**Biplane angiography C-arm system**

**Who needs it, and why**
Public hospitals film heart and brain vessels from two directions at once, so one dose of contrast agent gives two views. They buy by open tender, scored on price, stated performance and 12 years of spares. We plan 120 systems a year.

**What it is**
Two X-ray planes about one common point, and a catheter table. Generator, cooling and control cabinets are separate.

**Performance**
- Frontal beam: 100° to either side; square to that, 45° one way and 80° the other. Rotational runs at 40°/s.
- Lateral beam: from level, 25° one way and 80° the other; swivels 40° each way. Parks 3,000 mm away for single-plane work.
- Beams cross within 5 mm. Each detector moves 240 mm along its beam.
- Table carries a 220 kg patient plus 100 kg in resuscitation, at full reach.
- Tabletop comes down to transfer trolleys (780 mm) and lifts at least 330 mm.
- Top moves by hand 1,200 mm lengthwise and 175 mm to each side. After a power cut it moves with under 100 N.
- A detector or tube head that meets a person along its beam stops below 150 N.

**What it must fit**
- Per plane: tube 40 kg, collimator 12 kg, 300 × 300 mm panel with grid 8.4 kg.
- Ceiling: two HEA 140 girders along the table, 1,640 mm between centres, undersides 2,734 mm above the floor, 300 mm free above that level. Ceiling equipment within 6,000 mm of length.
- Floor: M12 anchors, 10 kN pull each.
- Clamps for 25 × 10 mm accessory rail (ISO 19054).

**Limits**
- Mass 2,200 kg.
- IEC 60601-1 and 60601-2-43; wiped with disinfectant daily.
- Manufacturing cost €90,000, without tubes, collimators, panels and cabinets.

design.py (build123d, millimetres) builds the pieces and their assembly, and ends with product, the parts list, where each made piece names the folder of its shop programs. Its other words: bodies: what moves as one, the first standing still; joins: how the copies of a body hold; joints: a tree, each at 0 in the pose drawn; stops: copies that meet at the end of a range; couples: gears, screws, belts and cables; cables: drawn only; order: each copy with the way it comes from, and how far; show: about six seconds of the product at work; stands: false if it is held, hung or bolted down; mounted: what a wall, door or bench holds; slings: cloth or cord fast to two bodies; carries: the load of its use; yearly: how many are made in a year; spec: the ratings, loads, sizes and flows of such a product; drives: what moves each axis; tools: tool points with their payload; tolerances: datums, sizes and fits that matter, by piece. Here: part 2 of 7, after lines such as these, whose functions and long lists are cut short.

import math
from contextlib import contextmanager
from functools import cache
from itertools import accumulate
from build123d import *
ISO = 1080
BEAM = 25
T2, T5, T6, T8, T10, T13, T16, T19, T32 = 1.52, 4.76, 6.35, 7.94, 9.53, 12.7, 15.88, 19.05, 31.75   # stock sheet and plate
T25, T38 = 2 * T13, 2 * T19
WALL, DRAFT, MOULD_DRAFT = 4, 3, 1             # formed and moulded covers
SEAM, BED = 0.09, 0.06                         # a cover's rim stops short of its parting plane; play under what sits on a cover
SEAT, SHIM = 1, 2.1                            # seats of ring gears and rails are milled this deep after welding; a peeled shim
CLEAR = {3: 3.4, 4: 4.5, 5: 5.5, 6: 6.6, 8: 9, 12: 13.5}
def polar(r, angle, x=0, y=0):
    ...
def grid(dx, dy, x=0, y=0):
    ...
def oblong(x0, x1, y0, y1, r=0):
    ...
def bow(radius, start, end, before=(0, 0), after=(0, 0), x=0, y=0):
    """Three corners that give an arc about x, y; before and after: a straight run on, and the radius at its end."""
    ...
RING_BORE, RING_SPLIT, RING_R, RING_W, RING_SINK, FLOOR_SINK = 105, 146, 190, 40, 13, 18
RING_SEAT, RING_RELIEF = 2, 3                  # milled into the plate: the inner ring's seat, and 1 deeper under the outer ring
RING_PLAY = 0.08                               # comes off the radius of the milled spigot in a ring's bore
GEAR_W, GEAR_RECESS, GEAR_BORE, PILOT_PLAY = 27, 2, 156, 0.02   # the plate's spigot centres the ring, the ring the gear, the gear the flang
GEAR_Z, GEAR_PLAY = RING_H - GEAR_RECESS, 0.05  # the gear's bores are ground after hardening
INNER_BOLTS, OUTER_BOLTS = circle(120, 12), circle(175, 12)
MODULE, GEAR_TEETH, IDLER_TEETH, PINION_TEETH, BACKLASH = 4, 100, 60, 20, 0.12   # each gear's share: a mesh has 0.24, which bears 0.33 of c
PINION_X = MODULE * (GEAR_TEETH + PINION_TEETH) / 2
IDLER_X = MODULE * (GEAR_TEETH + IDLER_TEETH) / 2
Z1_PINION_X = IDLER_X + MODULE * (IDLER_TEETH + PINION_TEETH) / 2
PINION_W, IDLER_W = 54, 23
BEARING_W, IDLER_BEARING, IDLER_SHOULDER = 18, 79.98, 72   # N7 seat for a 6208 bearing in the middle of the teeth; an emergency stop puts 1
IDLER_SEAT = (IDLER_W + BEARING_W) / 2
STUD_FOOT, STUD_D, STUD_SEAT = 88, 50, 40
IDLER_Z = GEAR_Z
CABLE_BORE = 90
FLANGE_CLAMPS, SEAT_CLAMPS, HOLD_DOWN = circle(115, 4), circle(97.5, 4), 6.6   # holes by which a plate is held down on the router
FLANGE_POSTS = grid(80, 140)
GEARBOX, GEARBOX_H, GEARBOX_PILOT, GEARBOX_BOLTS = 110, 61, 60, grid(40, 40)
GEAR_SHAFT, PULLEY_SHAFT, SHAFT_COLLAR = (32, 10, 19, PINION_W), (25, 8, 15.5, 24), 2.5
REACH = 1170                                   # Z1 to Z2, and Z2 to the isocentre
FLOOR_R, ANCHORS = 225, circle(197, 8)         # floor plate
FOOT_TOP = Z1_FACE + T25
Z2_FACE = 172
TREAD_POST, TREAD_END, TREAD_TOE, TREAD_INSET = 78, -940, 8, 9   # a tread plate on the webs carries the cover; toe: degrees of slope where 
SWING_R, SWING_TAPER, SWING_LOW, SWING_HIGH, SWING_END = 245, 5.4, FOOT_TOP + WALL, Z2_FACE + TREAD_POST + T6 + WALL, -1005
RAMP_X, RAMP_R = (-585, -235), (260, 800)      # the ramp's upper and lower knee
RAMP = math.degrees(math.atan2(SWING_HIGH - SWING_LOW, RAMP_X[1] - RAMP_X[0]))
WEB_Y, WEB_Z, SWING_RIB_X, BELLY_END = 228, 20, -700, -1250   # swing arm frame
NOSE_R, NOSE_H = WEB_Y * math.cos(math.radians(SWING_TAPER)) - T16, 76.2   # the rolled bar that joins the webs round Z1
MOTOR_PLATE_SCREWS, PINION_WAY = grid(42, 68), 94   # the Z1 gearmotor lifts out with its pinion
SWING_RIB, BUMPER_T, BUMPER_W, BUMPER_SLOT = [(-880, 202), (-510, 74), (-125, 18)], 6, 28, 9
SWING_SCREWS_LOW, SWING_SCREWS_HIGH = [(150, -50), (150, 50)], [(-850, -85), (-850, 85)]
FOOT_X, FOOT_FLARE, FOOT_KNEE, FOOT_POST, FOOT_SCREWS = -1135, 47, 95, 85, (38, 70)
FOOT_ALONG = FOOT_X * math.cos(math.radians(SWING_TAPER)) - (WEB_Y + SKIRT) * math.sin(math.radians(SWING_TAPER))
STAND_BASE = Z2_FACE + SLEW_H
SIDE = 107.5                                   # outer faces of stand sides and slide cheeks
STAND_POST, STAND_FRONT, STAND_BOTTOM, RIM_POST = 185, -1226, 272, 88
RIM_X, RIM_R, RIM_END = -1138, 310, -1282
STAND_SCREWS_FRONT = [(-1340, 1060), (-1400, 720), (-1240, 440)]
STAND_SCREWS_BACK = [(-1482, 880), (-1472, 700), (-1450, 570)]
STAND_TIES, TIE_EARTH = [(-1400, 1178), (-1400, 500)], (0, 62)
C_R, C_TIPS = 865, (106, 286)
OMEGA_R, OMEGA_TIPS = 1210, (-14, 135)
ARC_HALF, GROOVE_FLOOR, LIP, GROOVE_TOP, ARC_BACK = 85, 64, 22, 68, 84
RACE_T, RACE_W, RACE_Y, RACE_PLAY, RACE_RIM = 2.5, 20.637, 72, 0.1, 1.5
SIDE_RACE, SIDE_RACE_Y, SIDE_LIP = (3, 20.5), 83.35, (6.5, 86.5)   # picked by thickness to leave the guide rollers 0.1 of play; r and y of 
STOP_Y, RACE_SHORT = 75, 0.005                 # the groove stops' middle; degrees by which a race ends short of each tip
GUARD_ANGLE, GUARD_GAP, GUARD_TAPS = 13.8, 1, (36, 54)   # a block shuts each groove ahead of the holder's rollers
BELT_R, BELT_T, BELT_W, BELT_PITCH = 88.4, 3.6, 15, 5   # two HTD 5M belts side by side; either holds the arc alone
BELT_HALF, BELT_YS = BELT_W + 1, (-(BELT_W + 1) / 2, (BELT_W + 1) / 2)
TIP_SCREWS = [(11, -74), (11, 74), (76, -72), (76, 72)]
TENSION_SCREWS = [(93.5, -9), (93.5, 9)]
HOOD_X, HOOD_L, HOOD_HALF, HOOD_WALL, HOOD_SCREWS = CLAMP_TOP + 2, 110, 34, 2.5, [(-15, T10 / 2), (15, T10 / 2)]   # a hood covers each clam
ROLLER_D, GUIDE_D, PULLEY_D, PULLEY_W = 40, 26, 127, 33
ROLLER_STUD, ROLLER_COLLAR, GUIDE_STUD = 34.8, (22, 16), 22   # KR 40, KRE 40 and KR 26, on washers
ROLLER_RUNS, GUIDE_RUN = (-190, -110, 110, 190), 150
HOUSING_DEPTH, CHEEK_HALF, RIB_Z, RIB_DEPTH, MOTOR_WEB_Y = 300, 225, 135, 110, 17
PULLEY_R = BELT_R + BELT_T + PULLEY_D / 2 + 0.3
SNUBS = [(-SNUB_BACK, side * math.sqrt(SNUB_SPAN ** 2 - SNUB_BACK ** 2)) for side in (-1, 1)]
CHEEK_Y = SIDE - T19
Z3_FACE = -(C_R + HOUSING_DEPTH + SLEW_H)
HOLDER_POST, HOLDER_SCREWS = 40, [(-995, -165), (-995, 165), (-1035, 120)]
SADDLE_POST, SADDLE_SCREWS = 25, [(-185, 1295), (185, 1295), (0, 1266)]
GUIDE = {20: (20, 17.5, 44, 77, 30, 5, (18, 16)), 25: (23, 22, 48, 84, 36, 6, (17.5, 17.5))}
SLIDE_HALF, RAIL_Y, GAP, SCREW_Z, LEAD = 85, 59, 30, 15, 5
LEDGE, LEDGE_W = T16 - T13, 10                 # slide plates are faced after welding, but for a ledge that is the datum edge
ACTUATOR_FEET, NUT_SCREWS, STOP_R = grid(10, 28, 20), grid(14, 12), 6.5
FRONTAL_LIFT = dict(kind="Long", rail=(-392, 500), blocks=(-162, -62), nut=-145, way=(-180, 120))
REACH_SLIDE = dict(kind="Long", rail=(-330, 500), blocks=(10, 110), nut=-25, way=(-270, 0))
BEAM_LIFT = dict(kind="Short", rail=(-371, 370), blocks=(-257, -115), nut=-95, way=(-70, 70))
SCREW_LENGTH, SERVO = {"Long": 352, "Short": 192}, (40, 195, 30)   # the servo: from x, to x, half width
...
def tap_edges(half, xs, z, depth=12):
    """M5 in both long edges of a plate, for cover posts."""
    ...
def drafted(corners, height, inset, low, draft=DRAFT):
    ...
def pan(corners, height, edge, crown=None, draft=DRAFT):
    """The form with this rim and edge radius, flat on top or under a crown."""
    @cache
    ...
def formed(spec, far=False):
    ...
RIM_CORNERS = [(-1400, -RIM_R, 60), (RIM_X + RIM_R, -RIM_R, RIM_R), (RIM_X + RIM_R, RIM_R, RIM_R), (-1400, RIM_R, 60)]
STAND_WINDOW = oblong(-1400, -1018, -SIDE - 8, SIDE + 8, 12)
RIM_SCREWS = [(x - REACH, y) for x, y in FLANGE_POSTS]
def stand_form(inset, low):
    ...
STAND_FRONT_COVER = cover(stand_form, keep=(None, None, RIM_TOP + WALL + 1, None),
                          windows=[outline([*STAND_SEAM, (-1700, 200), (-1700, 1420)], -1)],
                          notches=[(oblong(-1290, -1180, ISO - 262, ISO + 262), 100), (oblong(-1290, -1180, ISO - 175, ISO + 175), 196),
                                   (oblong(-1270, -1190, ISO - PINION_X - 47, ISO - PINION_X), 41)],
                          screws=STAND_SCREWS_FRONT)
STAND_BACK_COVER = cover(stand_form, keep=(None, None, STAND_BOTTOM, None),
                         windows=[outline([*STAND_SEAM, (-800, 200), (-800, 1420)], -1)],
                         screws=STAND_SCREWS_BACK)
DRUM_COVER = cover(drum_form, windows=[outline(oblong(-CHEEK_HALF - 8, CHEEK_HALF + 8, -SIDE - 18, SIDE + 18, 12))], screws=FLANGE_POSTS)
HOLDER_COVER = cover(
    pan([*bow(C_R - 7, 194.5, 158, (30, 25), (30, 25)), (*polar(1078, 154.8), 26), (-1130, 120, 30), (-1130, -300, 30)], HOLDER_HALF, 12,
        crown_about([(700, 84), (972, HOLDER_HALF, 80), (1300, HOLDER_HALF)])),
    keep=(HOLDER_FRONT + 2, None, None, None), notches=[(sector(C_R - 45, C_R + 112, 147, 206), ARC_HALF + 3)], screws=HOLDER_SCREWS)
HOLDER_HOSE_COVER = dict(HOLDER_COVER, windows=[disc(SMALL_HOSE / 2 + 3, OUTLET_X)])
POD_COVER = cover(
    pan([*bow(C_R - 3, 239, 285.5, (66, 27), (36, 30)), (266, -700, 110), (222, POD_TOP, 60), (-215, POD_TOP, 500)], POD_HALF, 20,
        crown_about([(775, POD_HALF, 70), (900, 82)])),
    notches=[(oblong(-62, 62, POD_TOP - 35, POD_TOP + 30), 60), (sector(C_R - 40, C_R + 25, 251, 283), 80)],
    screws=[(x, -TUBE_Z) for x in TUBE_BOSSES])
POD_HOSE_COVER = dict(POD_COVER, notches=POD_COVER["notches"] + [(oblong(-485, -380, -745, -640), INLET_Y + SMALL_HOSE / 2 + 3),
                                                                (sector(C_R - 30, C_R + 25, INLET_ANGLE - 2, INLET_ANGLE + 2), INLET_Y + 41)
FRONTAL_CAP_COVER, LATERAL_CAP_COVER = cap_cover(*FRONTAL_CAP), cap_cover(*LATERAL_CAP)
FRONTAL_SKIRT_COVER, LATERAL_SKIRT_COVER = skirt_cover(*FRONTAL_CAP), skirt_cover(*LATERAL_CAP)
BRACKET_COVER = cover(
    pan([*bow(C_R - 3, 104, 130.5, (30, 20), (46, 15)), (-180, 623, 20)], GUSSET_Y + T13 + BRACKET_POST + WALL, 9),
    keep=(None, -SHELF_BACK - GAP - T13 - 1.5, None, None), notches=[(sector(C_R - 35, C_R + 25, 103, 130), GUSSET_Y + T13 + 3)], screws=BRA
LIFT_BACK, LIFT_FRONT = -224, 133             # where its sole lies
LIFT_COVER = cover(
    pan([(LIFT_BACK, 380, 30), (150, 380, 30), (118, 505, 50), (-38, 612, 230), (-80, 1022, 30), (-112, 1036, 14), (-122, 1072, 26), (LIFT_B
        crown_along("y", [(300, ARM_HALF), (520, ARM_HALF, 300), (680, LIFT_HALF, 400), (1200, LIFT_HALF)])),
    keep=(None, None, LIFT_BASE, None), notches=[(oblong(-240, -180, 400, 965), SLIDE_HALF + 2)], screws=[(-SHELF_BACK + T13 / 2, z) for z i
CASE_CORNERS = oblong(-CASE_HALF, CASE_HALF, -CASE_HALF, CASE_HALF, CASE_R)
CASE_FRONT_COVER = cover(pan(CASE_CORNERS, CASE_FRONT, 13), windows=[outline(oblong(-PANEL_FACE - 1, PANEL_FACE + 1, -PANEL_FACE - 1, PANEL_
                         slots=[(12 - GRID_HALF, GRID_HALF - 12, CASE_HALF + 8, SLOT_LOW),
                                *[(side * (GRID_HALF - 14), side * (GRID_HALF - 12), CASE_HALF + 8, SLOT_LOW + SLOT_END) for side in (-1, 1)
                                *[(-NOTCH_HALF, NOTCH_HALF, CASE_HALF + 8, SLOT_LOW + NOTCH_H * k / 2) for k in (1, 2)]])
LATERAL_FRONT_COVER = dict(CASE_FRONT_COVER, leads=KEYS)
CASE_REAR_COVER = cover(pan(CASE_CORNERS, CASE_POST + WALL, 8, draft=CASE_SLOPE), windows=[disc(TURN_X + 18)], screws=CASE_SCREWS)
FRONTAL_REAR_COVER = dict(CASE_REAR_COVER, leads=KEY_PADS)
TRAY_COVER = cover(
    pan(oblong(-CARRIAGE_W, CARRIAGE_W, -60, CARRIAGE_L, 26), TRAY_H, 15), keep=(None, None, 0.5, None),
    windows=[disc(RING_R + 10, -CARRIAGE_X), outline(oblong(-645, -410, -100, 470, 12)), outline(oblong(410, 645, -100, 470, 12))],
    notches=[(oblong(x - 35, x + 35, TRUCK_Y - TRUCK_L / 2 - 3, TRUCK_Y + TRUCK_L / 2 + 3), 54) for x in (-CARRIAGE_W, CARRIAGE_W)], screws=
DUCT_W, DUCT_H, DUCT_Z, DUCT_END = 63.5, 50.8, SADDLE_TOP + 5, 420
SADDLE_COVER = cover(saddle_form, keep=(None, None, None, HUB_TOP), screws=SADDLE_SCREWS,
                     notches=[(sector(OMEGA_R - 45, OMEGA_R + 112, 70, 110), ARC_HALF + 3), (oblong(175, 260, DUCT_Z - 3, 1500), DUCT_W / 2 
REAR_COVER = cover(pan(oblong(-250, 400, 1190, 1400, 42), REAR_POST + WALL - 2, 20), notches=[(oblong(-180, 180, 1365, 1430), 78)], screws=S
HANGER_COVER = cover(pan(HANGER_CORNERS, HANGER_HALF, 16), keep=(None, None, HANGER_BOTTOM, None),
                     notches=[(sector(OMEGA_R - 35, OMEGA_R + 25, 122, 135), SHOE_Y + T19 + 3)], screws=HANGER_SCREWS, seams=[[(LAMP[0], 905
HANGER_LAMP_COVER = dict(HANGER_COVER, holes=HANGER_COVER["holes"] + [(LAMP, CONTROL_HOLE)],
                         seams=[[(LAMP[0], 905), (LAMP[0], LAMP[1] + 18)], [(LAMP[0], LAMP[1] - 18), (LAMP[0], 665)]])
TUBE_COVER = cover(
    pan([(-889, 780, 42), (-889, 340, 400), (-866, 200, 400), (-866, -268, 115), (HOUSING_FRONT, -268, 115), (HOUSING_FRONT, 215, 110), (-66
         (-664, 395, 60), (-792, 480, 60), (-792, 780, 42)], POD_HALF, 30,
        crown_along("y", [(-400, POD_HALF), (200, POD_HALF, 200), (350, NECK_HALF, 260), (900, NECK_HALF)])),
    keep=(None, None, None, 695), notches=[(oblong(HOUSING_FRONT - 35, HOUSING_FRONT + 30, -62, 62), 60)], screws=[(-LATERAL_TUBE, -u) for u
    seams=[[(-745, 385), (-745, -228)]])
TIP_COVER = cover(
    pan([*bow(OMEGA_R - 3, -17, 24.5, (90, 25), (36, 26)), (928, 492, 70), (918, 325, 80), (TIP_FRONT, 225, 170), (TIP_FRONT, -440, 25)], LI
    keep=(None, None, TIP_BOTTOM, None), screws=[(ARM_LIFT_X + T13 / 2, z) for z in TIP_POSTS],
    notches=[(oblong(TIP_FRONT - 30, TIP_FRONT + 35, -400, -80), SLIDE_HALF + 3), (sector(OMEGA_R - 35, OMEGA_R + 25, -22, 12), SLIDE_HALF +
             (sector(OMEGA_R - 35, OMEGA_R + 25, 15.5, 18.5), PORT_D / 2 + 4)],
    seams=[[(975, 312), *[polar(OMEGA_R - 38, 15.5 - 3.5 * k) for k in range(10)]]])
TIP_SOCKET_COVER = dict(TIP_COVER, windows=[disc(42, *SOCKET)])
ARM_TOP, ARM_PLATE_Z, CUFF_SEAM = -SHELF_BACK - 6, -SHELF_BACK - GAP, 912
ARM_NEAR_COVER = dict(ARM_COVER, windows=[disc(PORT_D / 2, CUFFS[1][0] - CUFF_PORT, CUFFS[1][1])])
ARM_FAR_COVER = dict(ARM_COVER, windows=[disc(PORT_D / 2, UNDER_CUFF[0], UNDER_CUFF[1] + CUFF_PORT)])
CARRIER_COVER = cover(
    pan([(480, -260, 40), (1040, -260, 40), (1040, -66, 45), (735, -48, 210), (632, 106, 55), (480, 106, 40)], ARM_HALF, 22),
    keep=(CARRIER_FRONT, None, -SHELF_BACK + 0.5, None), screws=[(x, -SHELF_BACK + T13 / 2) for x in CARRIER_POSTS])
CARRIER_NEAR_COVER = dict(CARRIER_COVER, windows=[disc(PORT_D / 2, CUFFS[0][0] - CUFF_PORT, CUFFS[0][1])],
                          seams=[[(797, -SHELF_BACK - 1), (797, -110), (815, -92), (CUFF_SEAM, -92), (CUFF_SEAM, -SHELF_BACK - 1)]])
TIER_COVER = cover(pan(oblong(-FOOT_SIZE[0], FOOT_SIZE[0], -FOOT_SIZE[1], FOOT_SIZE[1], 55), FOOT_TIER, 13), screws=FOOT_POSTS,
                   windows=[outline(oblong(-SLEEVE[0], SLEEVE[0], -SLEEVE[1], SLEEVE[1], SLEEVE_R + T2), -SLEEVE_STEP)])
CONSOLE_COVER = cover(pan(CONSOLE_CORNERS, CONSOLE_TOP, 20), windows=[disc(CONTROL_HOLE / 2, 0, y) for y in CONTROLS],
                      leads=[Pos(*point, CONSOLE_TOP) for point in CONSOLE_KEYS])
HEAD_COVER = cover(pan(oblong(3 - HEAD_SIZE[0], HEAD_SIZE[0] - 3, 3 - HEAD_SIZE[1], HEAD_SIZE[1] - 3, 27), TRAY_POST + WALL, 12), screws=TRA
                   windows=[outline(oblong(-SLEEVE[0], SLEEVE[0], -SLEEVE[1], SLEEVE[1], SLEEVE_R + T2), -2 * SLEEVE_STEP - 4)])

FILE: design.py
def make_stand_front_near():
    return formed(STAND_FRONT_COVER)


def make_stand_front_far():
    return formed(STAND_FRONT_COVER, far=True)


def make_stand_back_near():
    return formed(STAND_BACK_COVER)


def make_stand_back_far():
    return formed(STAND_BACK_COVER, far=True)


def make_drum():
    return formed(DRUM_COVER)


def make_holder_cover_near():
    return formed(HOLDER_COVER)


def make_holder_cover_far():
    return formed(HOLDER_HOSE_COVER, far=True)


def make_pod_near():
    return formed(POD_COVER)


def make_pod_far():
    return formed(POD_HOSE_COVER, far=True)


def make_frontal_cap():
    return formed(FRONTAL_CAP_COVER)


def make_lateral_cap():
    return formed(LATERAL_CAP_COVER)


def make_bracket_cover_near():
    return formed(BRACKET_COVER)


def make_bracket_cover_far():
    return formed(BRACKET_COVER, far=True)


def make_lift_housing_near():
    return formed(LIFT_COVER)


def make_lift_housing_far():
    return formed(LIFT_COVER, far=True)


def make_case_front():
    return formed(CASE_FRONT_COVER)


def make_lateral_case_front():
    return formed(LATERAL_FRONT_COVER)


def make_frontal_case_rear():
    return formed(FRONTAL_REAR_COVER)


def make_case_rear():
    return formed(CASE_REAR_COVER)


def make_carriage_tray_front():
    return formed(TRAY_COVER)


def make_carriage_tray_rear():
    return formed(TRAY_COVER, far=True)


def make_saddle_cover_near():
    return formed(SADDLE_COVER)


def make_saddle_cover_far():
    return formed(SADDLE_COVER, far=True)


def make_rear_box():
    return formed(REAR_COVER, far=True)


def make_hanger_cover_near():
    return formed(HANGER_LAMP_COVER)


def make_hanger_cover_far():
    return formed(HANGER_COVER, far=True)


def make_tube_housing_near():
    return formed(TUBE_COVER)


def make_tube_housing_far():
    return formed(TUBE_COVER, far=True)


def make_tip_cover_near():
    return formed(TIP_SOCKET_COVER)


def make_tip_cover_far():
    return formed(TIP_COVER, far=True)


def make_arm_cover_near():
    return formed(ARM_NEAR_COVER)


def make_arm_cover_far():
    return formed(ARM_FAR_COVER, far=True)


def make_carrier_cover_near():
    return formed(CARRIER_NEAR_COVER)


def make_carrier_cover_far():
    return formed(CARRIER_COVER, far=True)


def make_foot_tier():
    return formed(TIER_COVER)


def make_head_tray():
    return formed(HEAD_COVER)


def make_console():
    return formed(CONSOLE_COVER)


# ---------------------------------------------------------------- slewing joints
def motor_seat(face, depth):
    """Pilot bore and screws of a gearmotor that sits on the other side."""
    drill(face, [(0, 0)], GEARBOX_PILOT - 4, depth)
    recess(face, GEARBOX_PILOT / 2 - 4, GEARBOX_PILOT / 2 + PILOT_PLAY, depth)
    countersink(face, GEARBOX_BOLTS, 8, depth)


def ring_seat(face, depth):
    """Spigot and seat of an inner ring, round the cable way, and the relief over which the outer ring turns."""
    drill(face, [(0, 0)], 2 * CABLE_BORE, depth)
    drill(face, SEAT_CLAMPS, HOLD_DOWN, depth)
    recess(face, RING_BORE - RING_PLAY, RING_SPLIT, RING_SEAT)
    recess(face, RING_SPLIT - 3, RING_R + 3, RING_RELIEF)


def keyed_bore(shaft, width):
    d, key_w, key_top, _ = shaft
    drill(top(width), [(0, 0)], d, width)
    cut(prism(oblong(0, key_top + 0.3, -key_w / 2, key_w / 2), 0, width))


def make_floor_plate():
    with BuildPart() as part:
        extrude(disc(FLOOR_R) - disc(CABLE_BORE), T16)
        recess(top(T16), GEAR_BORE - PILOT_PLAY, FLOOR_R + 2)
        drill(top(T16 - SEAT), OUTER_BOLTS, 12, T16 - SEAT)
        countersink(top(T16 - SEAT), ANCHORS, 12, T16 - SEAT)
    return part.part


def make_ring_gear():
    with BuildPart() as part:
        extrude(teeth(MODULE, GEAR_TEETH, BACKLASH) - disc(GEAR_BORE), GEAR_W)
        recess(under(), GEAR_BORE - 2, RING_R + GEAR_PLAY, GEAR_RECESS)
        drill(top(GEAR_W), OUTER_BOLTS, CLEAR[12], GEAR_W)
    return part.part


def make_pinion():
    with BuildPart() as part:
        extrude(teeth(MODULE, PINION_TEETH, BACKLASH), PINION_W)
        keyed_bore(GEAR_SHAFT, PINION_W)
    return part.part


def make_idler():
    with BuildPart() as part:
        extrude(teeth(MODULE, IDLER_TEETH, BACKLASH), IDLER_W)
        drill(top(IDLER_W), [(0, 0)], IDLER_BEARING, IDLER_SEAT)
        drill(top(IDLER_W), [(0, 0)], IDLER_SHOULDER, IDLER_W)
    return part.part


IDLER_BEARING_Z = IDLER_Z + IDLER_W - IDLER_SEAT
STUD_SHOULDER = SEAT + IDLER_BEARING_Z
STUD_STEP, STUD_END = SEAT + IDLER_Z - 2.5, STUD_SHOULDER + BEARING_W + 0.1   # the screw clamps the stud, not the bearing


def make_idler_stud():
    with BuildPart() as part:
        extrude(disc(STUD_FOOT / 2), STUD_STEP)
        extrude(disc(STUD_D / 2), STUD_SHOULDER)
        extrude(disc(STUD_SEAT / 2), STUD_END)
        chamfer(part.edges().group_by(Axis.Z)[-1], 0.5)
        drill(top(STUD_END), [(0, 0)], CLEAR[12], STUD_END)
    return part.part


def make_flange():
    with BuildPart() as part:
        extrude(disc(RING_R) - disc(CABLE_BORE), T19)
        drill(top(T19), OUTER_BOLTS, CLEAR[12], T19)
        drill(top(T19), FLANGE_POSTS, 5, T19)
        drill(top(T19), FLANGE_CLAMPS, HOLD_DOWN, T19)
        recess(under(), GEAR_BORE - PILOT_PLAY, RING_R + 2)
    return part.part


def slew_seat():
    """In the plate that carries the inner ring and the gearmotor."""
    ring_seat(top(T19), T19)
    drill(top(T19), INNER_BOLTS, 12, T19)
    motor_seat(Pos(PINION_X, 0, T19), T19)


def keyhole(radius, nose, half):
    """A disc with a straight nose toward +x."""
    return (disc(radius) + outline(oblong(0, nose, -half, half, 10))).face()


# ---------------------------------------------------------------- swing arm and stand, welded
def web_inside(x):
    return WEB_Y - T16 / math.cos(math.radians(SWING_TAPER)) + x * math.tan(math.radians(SWING_TAPER))


CABLE_SLOTS = [oblong(-290, -60, -16, 16, 15)] + [
    [(x, side * y, r) for x, y, r in ((-60, 16, 0), (-190, 91, 10), (-290, 91, 15), (-290, 123, 15), (-181, 123, 42), (-44, 44, 0))] for side in (-1, 1)]


def between_webs(x0, x1):
    return [(x, side * web_inside(x)) for x, side in ((x0, -1), (x1, -1), (x1, 1), (x0, 1))]


def make_swing_foot():
    with BuildPart() as part:
        extrude(outline([(x, y, NOSE_R * (x > 0)) for x, y in between_webs(SWING_RIB_X, NOSE_R)]), T25)
        for way in CABLE_SLOTS:
            cut(prism(way, 0, T25))
        ring_seat(under(), T25)
        countersink(top(T25), INNER_BOLTS, 12, T25)
        drill(top(T25), [(-IDLER_X, 0)], 12, T25)
        recess(Pos(-IDLER_X, 0, 0) * under(), 4, STUD_FOOT / 2 + PILOT_PLAY)
        drill(top(T25), [(-Z1_PINION_X, 0)], PINION_WAY, T25)
        drill(top(T25), [(x - Z1_PINION_X, y) for x, y in MOTOR_PLATE_SCREWS], 8, T25)
        drill(top(T25), SWING_SCREWS_LOW, 5, T25)
    return part.part


def make_swing_belly():
    """Closes the arm to a box; its horns run on beside the gears as the webs' lower flanges."""
    gears = [(0, RING_R + 24), (-IDLER_X, MODULE * (IDLER_TEETH / 2 + 1) + 8), (-Z1_PINION_X, PINION_WAY / 2 + 5)]
    with BuildPart() as part:
        extrude(outline(between_webs(BELLY_END, -90)) - [disc(r, x) for x, r in gears], T16)
        cut(prism(oblong(PINION_X - REACH - 62, SWING_RIB_X - 28, -62, 62, 20), 0, T16))   # the Z2 gearmotor goes in here
    return part.part


def make_motor_plate():
    """Slid on its screws until the pinion has its backlash."""
    with BuildPart() as part:
        extrude(outline(oblong(-56, 56, -80, 80, 10)), T10)
        drill(top(T10), [(0, 0)], GEARBOX_PILOT + 0.5, T10)
        countersink(top(T10), GEARBOX_BOLTS, 8, T10)
        drill(top(T10), MOTOR_PLATE_SCREWS, CLEAR[8], T10)
    return part.part


WEB_LOW, NOSE_SECTION, NOSE_TIPS = FOOT_TOP - 5, oblong(0, T16, -NOSE_H / 2, NOSE_H / 2), (-90 - SWING_TAPER, 90 + SWING_TAPER)


def make_swing_nose():
    return strip(NOSE_SECTION, NOSE_R, NOSE_TIPS)


def make_swing_web():
    """Its upper edge follows the tread plate."""
    low, high, deck, taper = WEB_LOW, Z2_FACE - T19, Z2_FACE + TREAD_POST, math.radians(SWING_TAPER)
    knee = RAMP_X[0] - (WALL + T6) * math.tan(math.radians(RAMP / 2)) - T16 * math.sin(taper) - 0.2
    heel, end = knee + (deck - low) / math.tan(math.radians(RAMP)), -WEB_Y * math.sin(taper)
    with BuildPart() as part:
        extrude(outline([(-1290, WEB_Z, 20), (end, WEB_Z), (end, low), (heel / math.cos(taper), low, RAMP_R[1] - 40), (knee / math.cos(taper), deck, RAMP_R[0] - 5),
                         (-790, deck, 20), (-810, high), (-1290, high)]), T16)
        drill(top(T16), [(FOOT_ALONG, z) for z in FOOT_SCREWS], 5, T16)
    return part.part


def tread_half(x):
    return WEB_Y - TREAD_INSET + x * math.tan(math.radians(SWING_TAPER))


def make_swing_tread():
    """Lies right under the cover, from web to web: a foot's 1000 N gives 40 MPa in it."""
    crown = [(-1200, -60), (-1200, SWING_HIGH), (RAMP_X[0], SWING_HIGH, RAMP_R[0]), (RAMP_X[1], SWING_LOW, RAMP_R[1]), (400, SWING_LOW), (400, -60)]
    centre = (RAMP_X[1] + RAMP_R[1] * math.tan(math.radians(RAMP / 2)), SWING_LOW + RAMP_R[1])
    toe = polar(RAMP_R[1] + 30, 270 - TREAD_TOE, *centre)
    side = (outline(crown, WALL) - outline(crown, WALL + T6)) & outline([(TREAD_END, toe[1]), toe, centre, (TREAD_END, centre[1])])
    with BuildPart() as part:
        add(UPRIGHT * prism(side.face(), -WEB_Y, WEB_Y))
        add(prism(both_flanks([(x, tread_half(x)) for x in (TREAD_END - 1, 0)]), 0, SWING_HIGH), mode=Mode.INTERSECT)
        drill(top(SWING_HIGH - WALL), SWING_SCREWS_HIGH, CLEAR[5], T6)
    return part.part


def make_swing_rib():
    half = web_inside(SWING_RIB_X - T16)
    with BuildPart() as part:
        extrude(outline(oblong(-half, half, WEB_Z + T16, Z2_FACE + 25, 6)), T16)
        cut(prism(oblong(-80, 80, FOOT_TOP + 6, Z2_FACE - 10, 20), 0, T16))   # cable way
    return part.part


def make_swing_top():
    with BuildPart() as part:
        extrude(keyhole(RING_R - 5, 350, 132), T19)
        slew_seat()
        drill(top(T19), [(x + REACH, y) for x, y in SWING_SCREWS_HIGH], 5, T19)
    return part.part


def make_bumper():
    with BuildPart() as part:
        with BuildSketch():
            SlotArc(Edge.make_three_point_arc(*SWING_RIB), BUMPER_W)
            SlotArc(Edge.make_three_point_arc(*SWING_RIB), BUMPER_SLOT, mode=Mode.SUBTRACT)
        extrude(amount=BUMPER_T, dir=(0, 0, 1))
    return part.part


STAND_FACE, STAND_NOSE = Z3_FACE - T19, PINION_X + 70


def make_stand_side():
    ramp = bow(590, 231.5, 190, (0, 0), (0, 0), STAND_FRONT + 560, 830)
    with BuildPart() as part:
        extrude(outline([(-1320, STAND_BASE), (ramp[0][0], STAND_BASE), *ramp, (STAND_FACE, ISO - STAND_NOSE), (STAND_FACE, ISO + RING_R),
                         (-1435, ISO + RING_R, 60), (-1505, 1000, 600), (-1500, 600, 600), (-1440, 410, 45), (-1375, 395, 70), (-1320, 300)]), T19)
        cut(prism(oblong(-1440, -1330, 750, 900, 30), 0, T19))   # hand hole
        drill(top(T19), STAND_SCREWS_FRONT + STAND_SCREWS_BACK, 8, T19)
    return part.part


def make_stand_face():
    with BuildPart() as part:
        extrude(keyhole(RING_R, STAND_NOSE, SIDE), T19)
        slew_seat()
    return part.part

def make_stand_tie():
    with BuildPart() as part:
        extrude(outline(oblong(-CHEEK_Y, CHEEK_Y, -75, 75, 4)), T10)
        drill(top(T10), BOARD_HOLES, 3, T10)
        drill(top(T10), TERMINAL_SCREWS, 5, T10)
        drill(top(T10), [TIE_EARTH], 6, T10)
    return part.part


def make_toe_plate():
    with BuildPart() as part:
        extrude(outline([(RIM_END + 20, -RIM_R), *RIM_CORNERS[1:3], (RIM_END + 20, RIM_R)], 31), WALL)
        cut(prism([(-1400, -SIDE - 8), *STAND_WINDOW[1:3], (-1400, SIDE + 8)], 0, WALL))
        drill(top(WALL), RIM_SCREWS[2:], CLEAR[5], WALL)
    return part.part


def make_stand_strip():
    with BuildPart() as part:
        add(prism([(-1534, 1070, 9), (-1512, 1066, 9), (-1472, 1228, 9), (-1494, 1234, 9)], 100, 400))
        add(Pos(-2, 1, 3) * stand_form(0, 0), mode=Mode.INTERSECT)
        cut(Pos(-0.06, 0.03, 0.1) * stand_form(0, 0))
    return part.part


# ---------------------------------------------------------------- holder and saddle, welded
def rollers(radius):
    """The outer rollers bear on the lip's race, the inner ones on the back's."""
    middle, play = radius + (LIP + GROOVE_TOP) / 2, (GROOVE_TOP - LIP - 2 * RACE_T - ROLLER_D) / 2 - 0.02
    return [(math.sqrt((middle + (play if abs(run) < GUIDE_RUN else -play)) ** 2 - run ** 2), run) for run in ROLLER_RUNS]


def guide_seats(radius, z):
    angle = math.degrees(math.asin(GUIDE_RUN / (radius + LIP)))
    return [Rot(0, 0, side * angle) * Pos(radius + LIP, 0, z) * Rot(0, -90, 0) for side in (-1, 1)]


def cheek(radius, angle, screws, guard_screws=()):
    lean = math.asin(GUIDE_RUN / (radius + LIP))
    edge = lambda run: (radius + LIP - run * math.sin(lean)) / math.cos(lean)
    half = [(edge(CHEEK_HALF), CHEEK_HALF, 10), (radius + 145, CHEEK_HALF, 20), (radius + 190, GUIDE_RUN, 20), (radius + HOUSING_DEPTH, GUIDE_RUN, 0)]
    face = Rot(0, 0, angle)
    with BuildPart() as part:
        extrude(face * outline([(edge(0), 0), *half, *[(x, -y, r) for x, y, r in half[::-1]]]), T19)
        drill(face * top(T19), [(radius + PULLEY_R, 0)], PULLEY_D + 13, T19)
        ream(face * top(T19), rollers(radius), ROLLER_COLLAR[0], T19)
        for seat in guide_seats(radius, T19 / 2):
            stud_seat(face * seat, [(0, 0)], 10, GUIDE_STUD + 2, tap)
        if guard_screws:
            drill(face * top(T19), guard_screws, CLEAR[4], T19)
        drill(top(T19), screws, 5, T19)
    return part.part


GUARD_SCREWS = [polar(C_R + r, side * GUARD_ANGLE) for r in GUARD_TAPS for side in (-1, 1)]


def make_holder_cheek():
    return cheek(C_R, 180, HOLDER_SCREWS + OUTLET_SCREWS, GUARD_SCREWS)


def make_groove_guard():
    """x counts from the arc's inner face, y from its middle. It keeps a finger in the groove from the roller."""
    with BuildPart() as part:
        add(prism(oblong(LIP + RACE_T + GUARD_GAP, GROOVE_TOP - RACE_T - GUARD_GAP, GROOVE_FLOOR + GUARD_GAP, CHEEK_Y), -T10 / 2, T10 / 2))
        tap(plane((0, CHEEK_Y, 0), (1, 0, 0), (0, 1, 0)), [(r, 0) for r in GUARD_TAPS], 4, 13)
    return part.part


def make_hose_outlet():
    """Holds the tube hose over the opening in the far cheek."""
    with BuildPart() as part:
        extrude(outline(oblong(-40, 40, -OUTLET_SPAN - 10, OUTLET_SPAN + 10, 10)), T13)
        drill(top(T13), [(0, 0)], SMALL_HOSE + 0.4, T13)
        drill(top(T13), [(0, -OUTLET_SPAN), (0, OUTLET_SPAN)], CLEAR[5], T13)
    return part.part


def make_hose_inlet():
    """Stands on the C's inner face, inside the pod; the hose ends in its hole at the origin."""
    with BuildPart() as part:
        extrude(outline([(INLET_LIFT, -38), (INLET_LIFT, 38), (-38, 38, 24), (-38, -38, 24)]), T13)
        drill(top(T13), [(0, 0)], SMALL_HOSE + 0.4, T13)
    return part.part


def make_saddle_cheek():
    return cheek(OMEGA_R, 90, SADDLE_SCREWS)


def make_housing_rib():
    with BuildPart() as part:
        extrude(outline(oblong(HOUSING_DEPTH - RIB_DEPTH, HOUSING_DEPTH, -CHEEK_Y, CHEEK_Y)), T13)
        cut(prism(oblong(T5, DUCT_H - T5, T5 - DUCT_W / 2, DUCT_W / 2 - T5, 6), 0, T13), Pos(DUCT_Z - OMEGA_R, 0, 0))   # cable way
    return part.part


def make_motor_web():
    """Slotted, so that the gearmotor slides in from the arc's side; its servo alone comes off through the flange's bore."""
    near, far, slot = BELT_R + BELT_T + 6 - PULLEY_R, HOUSING_DEPTH - PULLEY_R, GEARBOX_PILOT / 2 + 0.5
    with BuildPart() as part:
        extrude(outline(oblong(near, far, -RIB_Z, RIB_Z)), T10)
        cut(prism([(near, -slot), (slot, -slot, slot), (slot, slot, slot), (near, slot)], 0, T10))
        countersink(top(T10), GEARBOX_BOLTS, 8, T10)
        drill(top(T10), SNUBS, 12.1, T10)
    return part.part


def make_duct():
    with BuildPart() as part:
        extrude(outline(oblong(-DUCT_H / 2, DUCT_H / 2, -DUCT_W / 2, DUCT_W / 2)), DUCT_END - RIB_Z - T13)
        cut(prism(outline(oblong(-DUCT_H / 2, DUCT_H / 2, -DUCT_W / 2, DUCT_W / 2), T5), 0, DUCT_END))
        for turn in (0, 180):
            drill(Rot(0, 0, turn) * UPRIGHT * top(DUCT_W / 2), [(0, x - RIB_Z - T13) for x, _ in BOX_SCREWS], 5, T5)
    return part.part


BOX_X, BOX_POST, BOX_MOUTH, BOX_SCREWS = (352, 590), 42, 1368, [(x, DUCT_Z + DUCT_H / 2) for x in (376, 406)]
BOX_TOP, BOX_TIE, BOX_INSIDE = DUCT_Z + DUCT_H + WALL + 2, (565, 1440), DUCT_W + 2 * BOX_POST
BOX_FORM = pan([(BOX_X[0], 1345, 18), (BOX_X[1] - 70, 1300, 60), (BOX_X[1], 1300, 12), (BOX_X[1], BOX_TOP, 12), (BOX_X[0], BOX_TOP, 10)],
               DUCT_W / 2 + BOX_POST + WALL, 8, draft=MOULD_DRAFT)


def duct_notch():
    duct = [(DUCT_Z - 2, 0), (DUCT_Z + DUCT_H + 1.5, 0), (DUCT_Z + DUCT_H + 0.5, DUCT_W / 2 + 1), (DUCT_Z - 1, DUCT_W / 2 + 1)]
    return plane((BOX_X[0] - 1, 0, 0), (0, 1, 0), (1, 0, 0)) * prism(duct, 0, 14)


def hose_box(far):
    """One moulded half; the two close round the duct and the hose."""
    with BuildPart() as part:
        add(BOX_FORM(0, -SEAM))
        cut(BOX_FORM(WALL, 1))
        drill(Pos(BOX_X[1] + 1, BOX_MOUTH, 0) * Rot(0, 90, 0), [(0, 0)], BIG_HOSE + 0.1, 8)
        cut(duct_notch())
        drill(top(100), [*BOX_SCREWS, BOX_TIE], CLEAR[5], 100)
        if far:
            mirror(about=Plane.XY, mode=Mode.REPLACE)
    return part.part


def make_hose_box_near():
    return hose_box(far=False)


def make_hose_box_far():
    return hose_box(far=True)


# ---------------------------------------------------------------- arcs: aluminium extrusions, rolled soft and aged
def both_flanks(half):
    return half + [(c[0], -c[1], *c[2:]) for c in half[::-1]]


SLOT_Y, RIM_Y = RACE_Y - RACE_W / 2 - RACE_PLAY, RACE_Y + RACE_W / 2 + RACE_PLAY
SIDE_SEAT = [SIDE_LIP, (SIDE_LIP[0], SIDE_RACE_Y + T2 + RACE_PLAY), (SIDE_RACE[0] - 2 * RACE_PLAY, SIDE_RACE_Y + T2 + RACE_PLAY),
             (SIDE_RACE[0] - 2 * RACE_PLAY, SIDE_RACE_Y), (SIDE_RACE[1] + 2 * RACE_PLAY, SIDE_RACE_Y), (SIDE_RACE[1] + 2 * RACE_PLAY, SIDE_RACE_Y + 1)]
RACE_SEAT = [(RACE_RIM, SIDE_RACE_Y + 1), (RACE_RIM, RIM_Y), (0, RIM_Y), (0, SLOT_Y), (RACE_T + RACE_PLAY, SLOT_Y), (RACE_T + RACE_PLAY, GROOVE_FLOOR)]
BEAM_SECTION = both_flanks([(0, SIDE_LIP[1]), *SIDE_SEAT, *[(LIP + r, y) for r, y in RACE_SEAT], *[(GROOVE_TOP - r, y) for r, y in RACE_SEAT[:0:-1]],
                            (GROOVE_TOP - RACE_RIM, ARC_HALF), (ARC_BACK, ARC_HALF)])
BEAM_HOLLOW = both_flanks([(8, GROOVE_FLOOR - 8), (ARC_BACK - 8, GROOVE_FLOOR - 8)])
TRACK_SECTION = both_flanks([(ARC_BACK, ARC_HALF), (ARC_BACK + 4, ARC_HALF), (BELT_R + BELT_T, ARC_HALF - 6), (BELT_R + BELT_T, BELT_HALF), (BELT_R, BELT_HALF)])
BELT_SECTION = oblong(BELT_R, BELT_R + BELT_T, -BELT_W / 2, BELT_W / 2)
LIP_RACE, BACK_RACE = (oblong(r, r + RACE_T, -RACE_W / 2, RACE_W / 2) for r in (LIP, GROOVE_TOP - RACE_T))


def rolled(section, radius, tips):
    return turned([(radius + c[0], c[1]) for c in section], tips[1] - tips[0], tips[0])


def tip_faces(radius, tips):
    return [Rot(0, 0, angle) * Pos(radius, 0, 0) * Rot(turn, 0, 0) for angle, turn in zip(tips, (90, -90))]


def beam(radius, tips, ports):
    with BuildPart() as part:
        add(rolled(BEAM_SECTION, radius, tips))
        cut(rolled(BEAM_HOLLOW, radius, tips))
        for face in tip_faces(radius, tips):
            tap(face, TIP_SCREWS, 6, 13)
        for angle in ports:   # cable ways into the hollow
            drill(Rot(0, 0, angle) * plane((radius - 1, 0, 0), (0, 1, 0), (-1, 0, 0)), [(0, 0)], PORT_D, 12)
    return part.part


def strip(section, radius, tips):
    with BuildPart() as part:
        add(rolled(section, radius, tips))
    return part.part


C_PORTS, OMEGA_PORTS = (120, 254), (17, 129)


def make_c_beam():
    return beam(C_R, C_TIPS, C_PORTS)


def make_omega_beam():
    return beam(OMEGA_R, OMEGA_TIPS, OMEGA_PORTS)


def make_c_track():
    return strip(TRACK_SECTION, C_R, C_TIPS)


def make_omega_track():
    return strip(TRACK_SECTION, OMEGA_R, OMEGA_TIPS)


def race_ends(tips):
    return tips[0] + RACE_SHORT, tips[1] - RACE_SHORT


def make_c_lip_race():
    return strip(LIP_RACE, C_R, race_ends(C_TIPS))


def make_c_back_race():
    return strip(BACK_RACE, C_R, race_ends(C_TIPS))


def make_omega_lip_race():
    return strip(LIP_RACE, OMEGA_R, race_ends(OMEGA_TIPS))


def make_omega_back_race():
    return strip(BACK_RACE, OMEGA_R, race_ends(OMEGA_TIPS))


def side_race(radius, tips):
    """With its middle on +y, as it lies on the sheet."""
    half = (tips[1] - tips[0]) / 2 - RACE_SHORT
    return strip(oblong(*SIDE_RACE, 0, T2), radius, (90 - half, 90 + half))


def make_c_side_race():
    return side_race(C_R, C_TIPS)


def make_omega_side_race():
    return side_race(OMEGA_R, OMEGA_TIPS)


def tip_plate(hose):
    with BuildPart() as part:
        extrude(outline(both_flanks([(0, ARC_HALF, 4), (BELT_R + BELT_T, ARC_HALF, 4), (BELT_R + BELT_T, 32, 4), (HOOD_X, 22, 4)])), T10)
        countersink(top(T10), TIP_SCREWS, 6, T10)
        drill(top(T10), TENSION_SCREWS, CLEAR[5], T10)
        tap(ALONG_X * top(HOOD_X), HOOD_SCREWS, 3, 9)
        if hose:
            drill(top(T10), [(ARC_BACK / 2, 0)], SMALL_HOSE + 0.4, T10)
    return part.part


def make_tip_plate():
    return tip_plate(hose=False)


def make_hose_tip_plate():
    return tip_plate(hose=True)


def make_clamp_hood():
    """Lies over a belt clamp, clear of the track, and is screwed to the tip plate's edge. Its roof is curved like the C, whose back passes close over the swing arm."""
    roof, floor = HOOD_X + HOOD_WALL, BELT_R + BELT_T + 0.5
    within = lambda radius, r: UPRIGHT * prism(disc(radius + r, -radius), -ARC_HALF, ARC_HALF)
    arched = lambda plan, low, r: ALONG_X * prism(plan, low, r + 1) & within(C_R, r)
    with BuildPart() as part:
        add(arched(oblong(-HOOD_HALF, HOOD_HALF, -HOOD_L, -0.3, 6), ARC_BACK, roof))
        chamfer(part.faces().sort_by(Axis.X)[-1].edges(), 1)
        add(arched(oblong(-20, 20, -6, T10, 3), HOOD_X, roof))
        add(arched(oblong(-22, 22, -72, -44, 4), ARC_BACK, roof + 0.5))
        cut(ALONG_X * prism(oblong(-HOOD_HALF, HOOD_HALF, -31, -30), ARC_BACK, roof) - within(C_R, roof - 0.5))
        cut(arched(oblong(HOOD_WALL - HOOD_HALF, HOOD_HALF - HOOD_WALL, HOOD_WALL - HOOD_L, 5, 3.5), 0, HOOD_X))
        cut(within(OMEGA_R, floor))
        cut(ALONG_X * prism(oblong(-BELT_HALF - 1, BELT_HALF + 1, -HOOD_L - 1, 0), 0, floor))   # the belts' way in
        countersink(ALONG_X * top(roof), HOOD_SCREWS, 3, HOOD_WALL)
    return part.part


def gusset(corners, thickness, radius=None, screws=()):
    """A rib; with a radius, it is cut to the inner face of that arc."""
    with BuildPart() as part:
        extrude(outline(corners), thickness)
        if radius:
            add(prism(disc(radius), 0, thickness), mode=Mode.INTERSECT)
        if screws:
            drill(top(thickness), screws, 5, thickness)
    return part.part


TUBE_SEAT = -TUBE_Z - TUBE_R - T13
SADDLE_BACK = -SHELF_BACK - GAP - T13


def make_tube_shoe():
    return gusset(oblong(-185, 165, -900, TUBE_SEAT), T19, C_R)


def make_tip_gusset():
    return gusset([(SADDLE_BACK, 655), (SADDLE_BACK, 822), (-245, 822), (-260, 870), (-560, 730), (-515, 655, 15)], T13, C_R, BRACKET_SCREWS)


def make_hanger_gusset():
    return gusset([(TUBE_LIFT_X, 660), (TUBE_LIFT_X, 1050), (-700, 1030), (-684, 975, 20), (-745, 885, 80), (-802, 800, 60), (-806, 660, 15)], T19, OMEGA_R, HANGER_SCREWS)


def make_hanger_rib():
    """Two make a channel of the hanger plate, which carries the tube on a 635 arm when the beam is upright."""
    return gusset(oblong(TUBE_LIFT_X - T13 + 3, TUBE_LIFT_X + GAP - 2, 35, 795, 3), T13)


def make_tip_rib():
    return gusset(oblong(ARM_LIFT_X + T13, 1250, -280, 220), T13, OMEGA_R)


ARM_BACK_X = ARM_LIFT_X - GAP - T13


def make_arm_gusset():
    low = ARM_PLATE_Z - T13
    return gusset([(ARM_BACK_X, low), (600, low), (600, low - 14, 8), (ARM_BACK_X - 80, low - 72, 100), (ARM_BACK_X, low - 72)], T13)


def make_shelf_gusset():
    return gusset([(0, 0), (135, 0), (135, 12, 6), (16, 110, 10), (0, 110)], T10)


# ---------------------------------------------------------------- ball screw slides
def rail_screws(length, pitch=RAIL_PITCH):
    """Every second of a rail's holes has a screw; in the table every one."""
    count = int((length - 20) // pitch)
    return [length / 2 + (k - count / 2) * pitch for k in range(count + 1)]


def stop_places(slide):
    reach = GUIDE[20][3] / 2 + STOP_R
    return [(slide["blocks"][0] + slide["way"][0] - reach, RAIL_Y - 17), (slide["blocks"][1] + slide["way"][1] + reach, RAIL_Y - 17)]


def block_screws(size, x, y):
    return grid(*GUIDE[size][6], x, y)


def slide_screws(slide):
    return [p for x in slide["blocks"] for y in (-RAIL_Y, RAIL_Y) for p in block_screws(20, x, y)] + [(slide["nut"] + x, y) for x, y in NUT_SCREWS]


def rail_plate(slide, x0, x1, posts=(), cable_way=None):
    """Carries rails, stops and actuator on z = 0."""
    start, length = slide["rail"]
    with BuildPart() as part:
        add(prism(oblong(x0, x1, -SLIDE_HALF, SLIDE_HALF), -T13, LEDGE))
        cut(prism(oblong(SERVO[0] - 3, SERVO[1] + 3, -SERVO[2] - 3, SERVO[2] + 3, 3), -T13, LEDGE))
        datum = GUIDE[20][0] / 2 + PILOT_PLAY - RAIL_Y
        land(top(LEDGE), x0, x1, -SLIDE_HALF - 2, datum, LEDGE)
        land(top(LEDGE), x0, x1, datum + LEDGE_W, SLIDE_HALF + 2, LEDGE)
        drill(top(LEDGE), [(start + x, y) for x in rail_screws(length) for y in (-RAIL_Y, RAIL_Y)] + ACTUATOR_FEET, 5, T16)
        drill(top(LEDGE), stop_places(slide), 8, T16)
        tap_edges(SLIDE_HALF, posts, -T13 / 2)
        if cable_way:
            drill(top(LEDGE), [(cable_way, 0)], 26, T16)
    return part.part


def block_plate(slide, x0=None, x1=None, posts=(), tapped=()):
    """Lies on the blocks and the ball nut; it ends with them unless x0 or x1 say more."""
    x0, x1 = x0 or slide["blocks"][0] - 38, x1 or max(slide["blocks"][1] + 38, slide["nut"] + 26)
    with BuildPart() as part:
        add(prism(oblong(x0, x1, -SLIDE_HALF, SLIDE_HALF), GAP - LEDGE, GAP + T13))
        land(under(GAP - LEDGE), x0, x1, -SLIDE_HALF - 2, RAIL_Y + GUIDE[20][2] / 2 + PILOT_PLAY, LEDGE)
        countersink(top(GAP + T13), slide_screws(slide), 5, T16)
        tap_edges(SLIDE_HALF, posts, GAP + T13 / 2)
        if tapped:
            drill(top(GAP + T13), tapped, 8, T16)
    return part.part


def make_lift_plate():
    return rail_plate(FRONTAL_LIFT, FRONTAL_FACE + SHELF_Z + T10 - FRONTAL_LIFT_Z, 208, [z - FRONTAL_LIFT_Z for z in LIFT_POSTS], LIFT_CABLE_Z - FRONTAL_LIFT_Z)


def make_lift_saddle():
    return block_plate(FRONTAL_LIFT)


def make_hanger_plate():
    return rail_plate(BEAM_LIFT, -385, 405)


def make_tube_slide():
    return block_plate(BEAM_LIFT, BEAM - 165 - TUBE_LIFT_Z, tapped=[(BEAM - u - TUBE_LIFT_Z, y) for u, y in TUBE_FEET])


def make_tip_slide():
    return rail_plate(BEAM_LIFT, -382, 210, [z - ARM_LIFT_Z for z in TIP_POSTS])


def make_arm_back():
    return block_plate(BEAM_LIFT)


def make_arm_plate():
    return rail_plate(REACH_SLIDE, -345, ARM_BACK_X - REACH_X, [x - REACH_X for x in ARM_POSTS])


def make_carrier_plate():
    return block_plate(REACH_SLIDE, LATERAL_FACE + SHELF_Z + T10 - REACH_X, 138, [x - REACH_X for x in CARRIER_POSTS])


def make_tube_plate():
    with BuildPart() as part:
        extrude(outline(oblong(-190, 170, -SLIDE_HALF + 3, SLIDE_HALF - 3, 6)), T13)
        drill(top(T13), TUBE_FEET, 8, T13)
    return part.part


# ---------------------------------------------------------------- turning heads
def turn_seat():
    """In the plate that carries the outer ring and the gearmotor."""
    drill(top(T10), [(0, 0)], 2 * TURN_BORE, T10)
    recess(top(T10), TURN_BORE - 2, TURN_SPLIT + TURN_LAND, TURN_RELIEF)
    countersink(under(), TURN_OUTER, 6, T10)
    drill(top(T10), [(TURN_X, 0)], 16.2, T10)
    countersink(Pos(TURN_X, 0, T10), TURN_MOTOR_SCREWS, 3, T10)


def make_shelf():
    with BuildPart() as part:
        extrude(outline([(-SHELF_FRONT, -SLIDE_HALF, SHELF_R), (SHELF_BACK, -SLIDE_HALF), (SHELF_BACK, SLIDE_HALF), (-SHELF_FRONT, SLIDE_HALF, SHELF_R)]), T10)
        turn_seat()
    return part.part


def make_lift_sole():
    """Shuts one half of the lift housing from below, round the shelf."""
    wall, inner, lean = ARM_HALF - WALL - BED, SLIDE_HALF + 3, math.tan(math.radians(DRAFT))
    back, front = LIFT_BACK + WALL + 0.5, LIFT_FRONT - WALL - 0.5
    with BuildPart() as part:
        extrude(outline([(back + inner * lean, inner), (SHELF_FRONT + 3, inner, SHELF_R + 3), (SHELF_FRONT + 3, 0.5), (front, 0.5),
                         (front - wall * lean, wall, 14), (back + wall * lean, wall, 14)]), WALL)
    return part.part


def make_collimator_plate():
    with BuildPart() as part:
        extrude(outline(COLLIMATOR_PLATE), T10)
        turn_seat()
        drill(top(T10), COLLIMATOR_FEET, 6, T10)
    return part.part


def make_turn_gear():
    with BuildPart() as part:
        extrude(teeth(TURN_MODULE, TURN_TEETH, TURN_BACKLASH) - disc(TURN_BORE), T10)
        recess(under(), TURN_SPLIT - TURN_LAND, TURN_X, TURN_RELIEF)
        drill(top(T10), TURN_INNER, CLEAR[6], T10)
    return part.part


SET_SCREW = Pos(0, 0, TURN_HUB / 2) * Rot(0, 90, 0)


def make_turn_pinion():
    with BuildPart() as part:
        extrude(disc(TURN_HUB_D / 2), TURN_HUB)
        add(prism(teeth(TURN_MODULE, TURN_PINION, TURN_BACKLASH), TURN_HUB, TURN_HUB + TURN_PINION_W))
        drill(top(TURN_HUB + TURN_PINION_W), [(0, 0)], TURN_SHAFT, TURN_HUB + TURN_PINION_W)
        drill(SET_SCREW * top(TURN_HUB_D / 2), [(0, 0)], 4, 9)
    return part.part


def make_panel_plate():
    with BuildPart() as part:
        extrude(outline(oblong(-156, 156, -116, 116, 16)) - disc(TURN_BORE), T10)
        drill(top(T10), TURN_INNER, 6, T10)
        drill(top(T10), PANEL_SCREWS, CLEAR[5], T10)
        drill(top(T10), CASE_GUARDS, 12, T10)
    return part.part


def make_case_frame():
    (x, y), arm = (half + 8 for half in PANEL_BOX), 100
    with BuildPart() as part:
        extrude(outline(CASE_CORNERS) - outline(oblong(-x, x, -y, y, 6)) - outline(oblong(-arm, arm, -PANEL_FACE - 8, PANEL_FACE + 8, 6)), T13)
        drill(top(T13), CASE_GUARDS, 2 * BUSH_R, T13)
        countersink(top(T13), grid(LUG_X, LUG_Y), 4, T13)
        drill(top(T13), CASE_SCREWS, 5, T13)
    return part.part


def make_frontal_skirt():
    return formed(FRONTAL_SKIRT_COVER)


def make_lateral_skirt():
    return formed(LATERAL_SKIRT_COVER)


# ---------------------------------------------------------------- hose cuffs, moulded
CUFF_HALF, CUFF_MOUTH = SMALL_HOSE / 2 + 9, Pos(0, 0, CUFF_LIFT) * Rot(0, 90, 0)


def blister(inset, low, end):
    """Round toward -x; its flat end lies at x = end."""
    corners = [(-CUFF_L, -CUFF_HALF, CUFF_HALF - 0.5), (end + inset, -CUFF_HALF), (end + inset, CUFF_HALF), (-CUFF_L, CUFF_HALF, CUFF_HALF - 0.5)]
    solid = drafted(corners, CUFF_LIFT + CUFF_HALF - inset, inset, low, MOULD_DRAFT)
    return solid.fillet(CUFF_HALF - 3 - inset, [e for e in solid.edges().group_by(Axis.Z)[-1] if e.center().X < end - 5])


def make_cuff():
    """A blister that turns the cables out of a wall into a small hose along +x."""
    with BuildPart() as part:
        add(blister(0, 0, 10))
        cut(prism(oblong(0, 20, -50, 50), -1, 100))
        cut(blister(WALL, 1, -3))
        drill(CUFF_MOUTH, [(0, 0)], SMALL_HOSE + 0.1, 8)
    return part.part


def make_hose_collar():
    with BuildPart() as part:
        extrude(disc(BIG_HOSE / 2 + 8) - disc(BIG_HOSE / 2 + 0.2), HOSE_SEAT)
    return part.part


# ---------------------------------------------------------------- ceiling carriage, welded
def box_tube(width, length):
    """Stands on z = 0 and lies along x."""
    section = plane((-length / 2, 0, BEAM_H / 2), (0, 1, 0), (1, 0, 0))
    corners = oblong(-width / 2, width / 2, -BEAM_H / 2, BEAM_H / 2)
    return section * prism(outline(corners) - outline(corners, TUBE_WALL), 0, length)


def make_cross_tube():
    with BuildPart() as part:
        add(box_tube(CROSS_W, 2 * (FRAME_X - LONG_W)))
        drill(under(), [(x, 0) for x in CROSS_SCREWS], 5, TUBE_WALL)
    return part.part


def make_side_tube():
    with BuildPart() as part:
        add(box_tube(LONG_W, 2 * FRAME_Y))
        drill(under(), [(-TRAY_SCREW_Y, 0), (TRAY_SCREW_Y, 0)], 5, TUBE_WALL)
        drill(top(BEAM_H), [(TRAVEL_DRIVE_Y + y, x) for x, y in PILLARS], 8, TUBE_WALL)
    return part.part


def make_inner_tube():
    with BuildPart() as part:
        add(box_tube(LONG_W, 2 * (FRAME_Y - CROSS_W)))
        drill(under(), [(-TRAY_SCREW_Y, 0), (TRAY_SCREW_Y, 0)], 5, TUBE_WALL)
    return part.part


def make_deck():
    """x is the carriage's y."""
    half = INNER_X + LONG_W - 12
    with BuildPart() as part:
        extrude(outline(oblong(-DECK_Y, DECK_Y, CARRIAGE_X - half, CARRIAGE_X + half, 20)), T19)
        slew_seat()
        tap(under(), over([(DECK_BOARD[1] + y, DECK_BOARD[0] + x) for x, y in BOARD_HOLES]), 3, 8)
        drill(top(T19), [(DECK_TERMINALS[1] + y, DECK_TERMINALS[0] + x) for x, y in TERMINAL_SCREWS], 5, T19)
        drill(top(T19), [DECK_EARTH[::-1]], 6, T19)
    return part.part


GUIDE_X = RAIL_X - GUIDE_D / 2 - 0.15 - FRAME_X   # the rails are set to the carriage, within the play of their ceiling bolts


def make_truck():
    with BuildPart() as part:
        extrude(outline(oblong(0, TRUCK_W, -TRUCK_L / 2, TRUCK_L / 2)), T32)
        stud_seat(plane((TRUCK_W, 0, T32 / 2), (0, 1, 0), (1, 0, 0)), [(y, 0) for y in TRUCK_ROLLERS], 18, TRUCK_W)
        stud_seat(top(T32), [(GUIDE_X, 0)], 10, T32)
    return part.part


PILLAR_X = FRAME_X - LONG_W / 2 - TRAVEL_PULLEY_X


def make_drive_plate():
    """Slid on its screws until the pinion has its backlash."""
    with BuildPart() as part:
        extrude(outline(oblong(-58, 58, -102, 102, 10)), T10)
        drill(top(T10), [(0, 0)], GEARBOX_PILOT + 0.5, T10)
        countersink(top(T10), GEARBOX_BOLTS, 8, T10)
        drill(top(T10), [(x - PILLAR_X, y) for x, y in PILLARS], CLEAR[8], T10)
    return part.part


def make_hose_plate():
    with BuildPart() as part:
        extrude(outline(oblong(CARRIAGE_X - FRAME_X + LONG_W, CARRIAGE_X - INNER_X - LONG_W, ROD_Y - 40, HOSE_ENTRY[1] + 75)), T8)
        drill(top(T8), [HOSE_ENTRY], MID_HOSE + 0.4, T8)
        drill(top(T8), [(ROD_RISE, ROD_Y)], CLEAR[12], T8)
    return part.part


def make_outer_rod():
    with BuildPart() as part:
        extrude(disc(ROD_D / 2), ROD_L - KNUCKLE_D / 2 + ROD_SEAT)
    return part.part


ROD_RUN, ROD_UP = ROD_RISE - (KNUCKLE_X + KNUCKLE_D / 2 - ROD_SEAT), HOSE_PLATE_Z - ROD_Z + KNUCKLE_H


def make_inner_rod():
    path = FilletPolyline((0, 0, 0), (ROD_RUN, 0, 0), (ROD_RUN, 0, ROD_UP), radius=ROD_BEND)
    with BuildPart() as part:
        sweep(Plane.YZ * disc(ROD_D / 2), path)
        tap(Pos(ROD_RUN, 0, ROD_UP), [(0, 0)], 12, 26)   # its screw clamps it against the hose's drag
    return part.part


def knuckle(bore, droop=0):
    with BuildPart() as part:
        extrude(disc(KNUCKLE_D / 2), KNUCKLE_H)
        chamfer(part.edges().filter_by(GeomType.CIRCLE), 1)
        drill(top(KNUCKLE_H), [(0, 0)], bore, KNUCKLE_H)
        drill(top(KNUCKLE_H / 2) * Rot(0, 90 + droop, 0) * top(KNUCKLE_D / 2 + 3), [(0, 0)], 22.5, ROD_SEAT + 3)
    return part.part


def make_upper_knuckle():
    return knuckle(CLEAR[8], ROD_DROOP)


def make_lower_knuckle():
    return knuckle(8)


# ---------------------------------------------------------------- ceiling rails; x runs outward from the inner face, y up from the rollers
RAIL_BEAD = [(RAIL_W, 44), (RAIL_W - 2, 45), (RAIL_W - 2, 50), (RAIL_W, 51), (RAIL_W, RAIL_HIGH - 2), (RAIL_W - 2, RAIL_HIGH)]
RAIL_SECTION = [(0, RAIL_LOW), (RAIL_W, RAIL_LOW), *RAIL_BEAD, (0, RAIL_HIGH), (0, RAIL_SLOT + 0.5), (RAIL_GROOVE, RAIL_SLOT + 0.5),
                (RAIL_GROOVE, -RAIL_SLOT - RACE_T), (0, -RAIL_SLOT - RACE_T)]
RAIL_HOLLOWS = [oblong(RAIL_GROOVE + 6, RAIL_W - 6, RAIL_LOW + 6, RAIL_SLOT), oblong(6, RAIL_W - 6, RAIL_SLOT + 8, RAIL_HIGH - 20)]

RAIL_TOP, RAIL_FACE = Pos(0, RAIL_HIGH, 0) * Rot(-90, 0, 0), Rot(0, -90, 0)
CABLE_RAIL_HALF = [(17, 17), (17, 6), (9, 6), (9, 0), (TRACK_W / 2, 0), (TRACK_W / 2, TRACK_H), (TRACK_W / 2 - TRACK_WALL, TRACK_H), (TRACK_W / 2 - TRACK_WALL, TRACK_FLOOR)]
CABLE_RAIL_SECTION = CABLE_RAIL_HALF + [(-x, y) for x, y in CABLE_RAIL_HALF[::-1]]
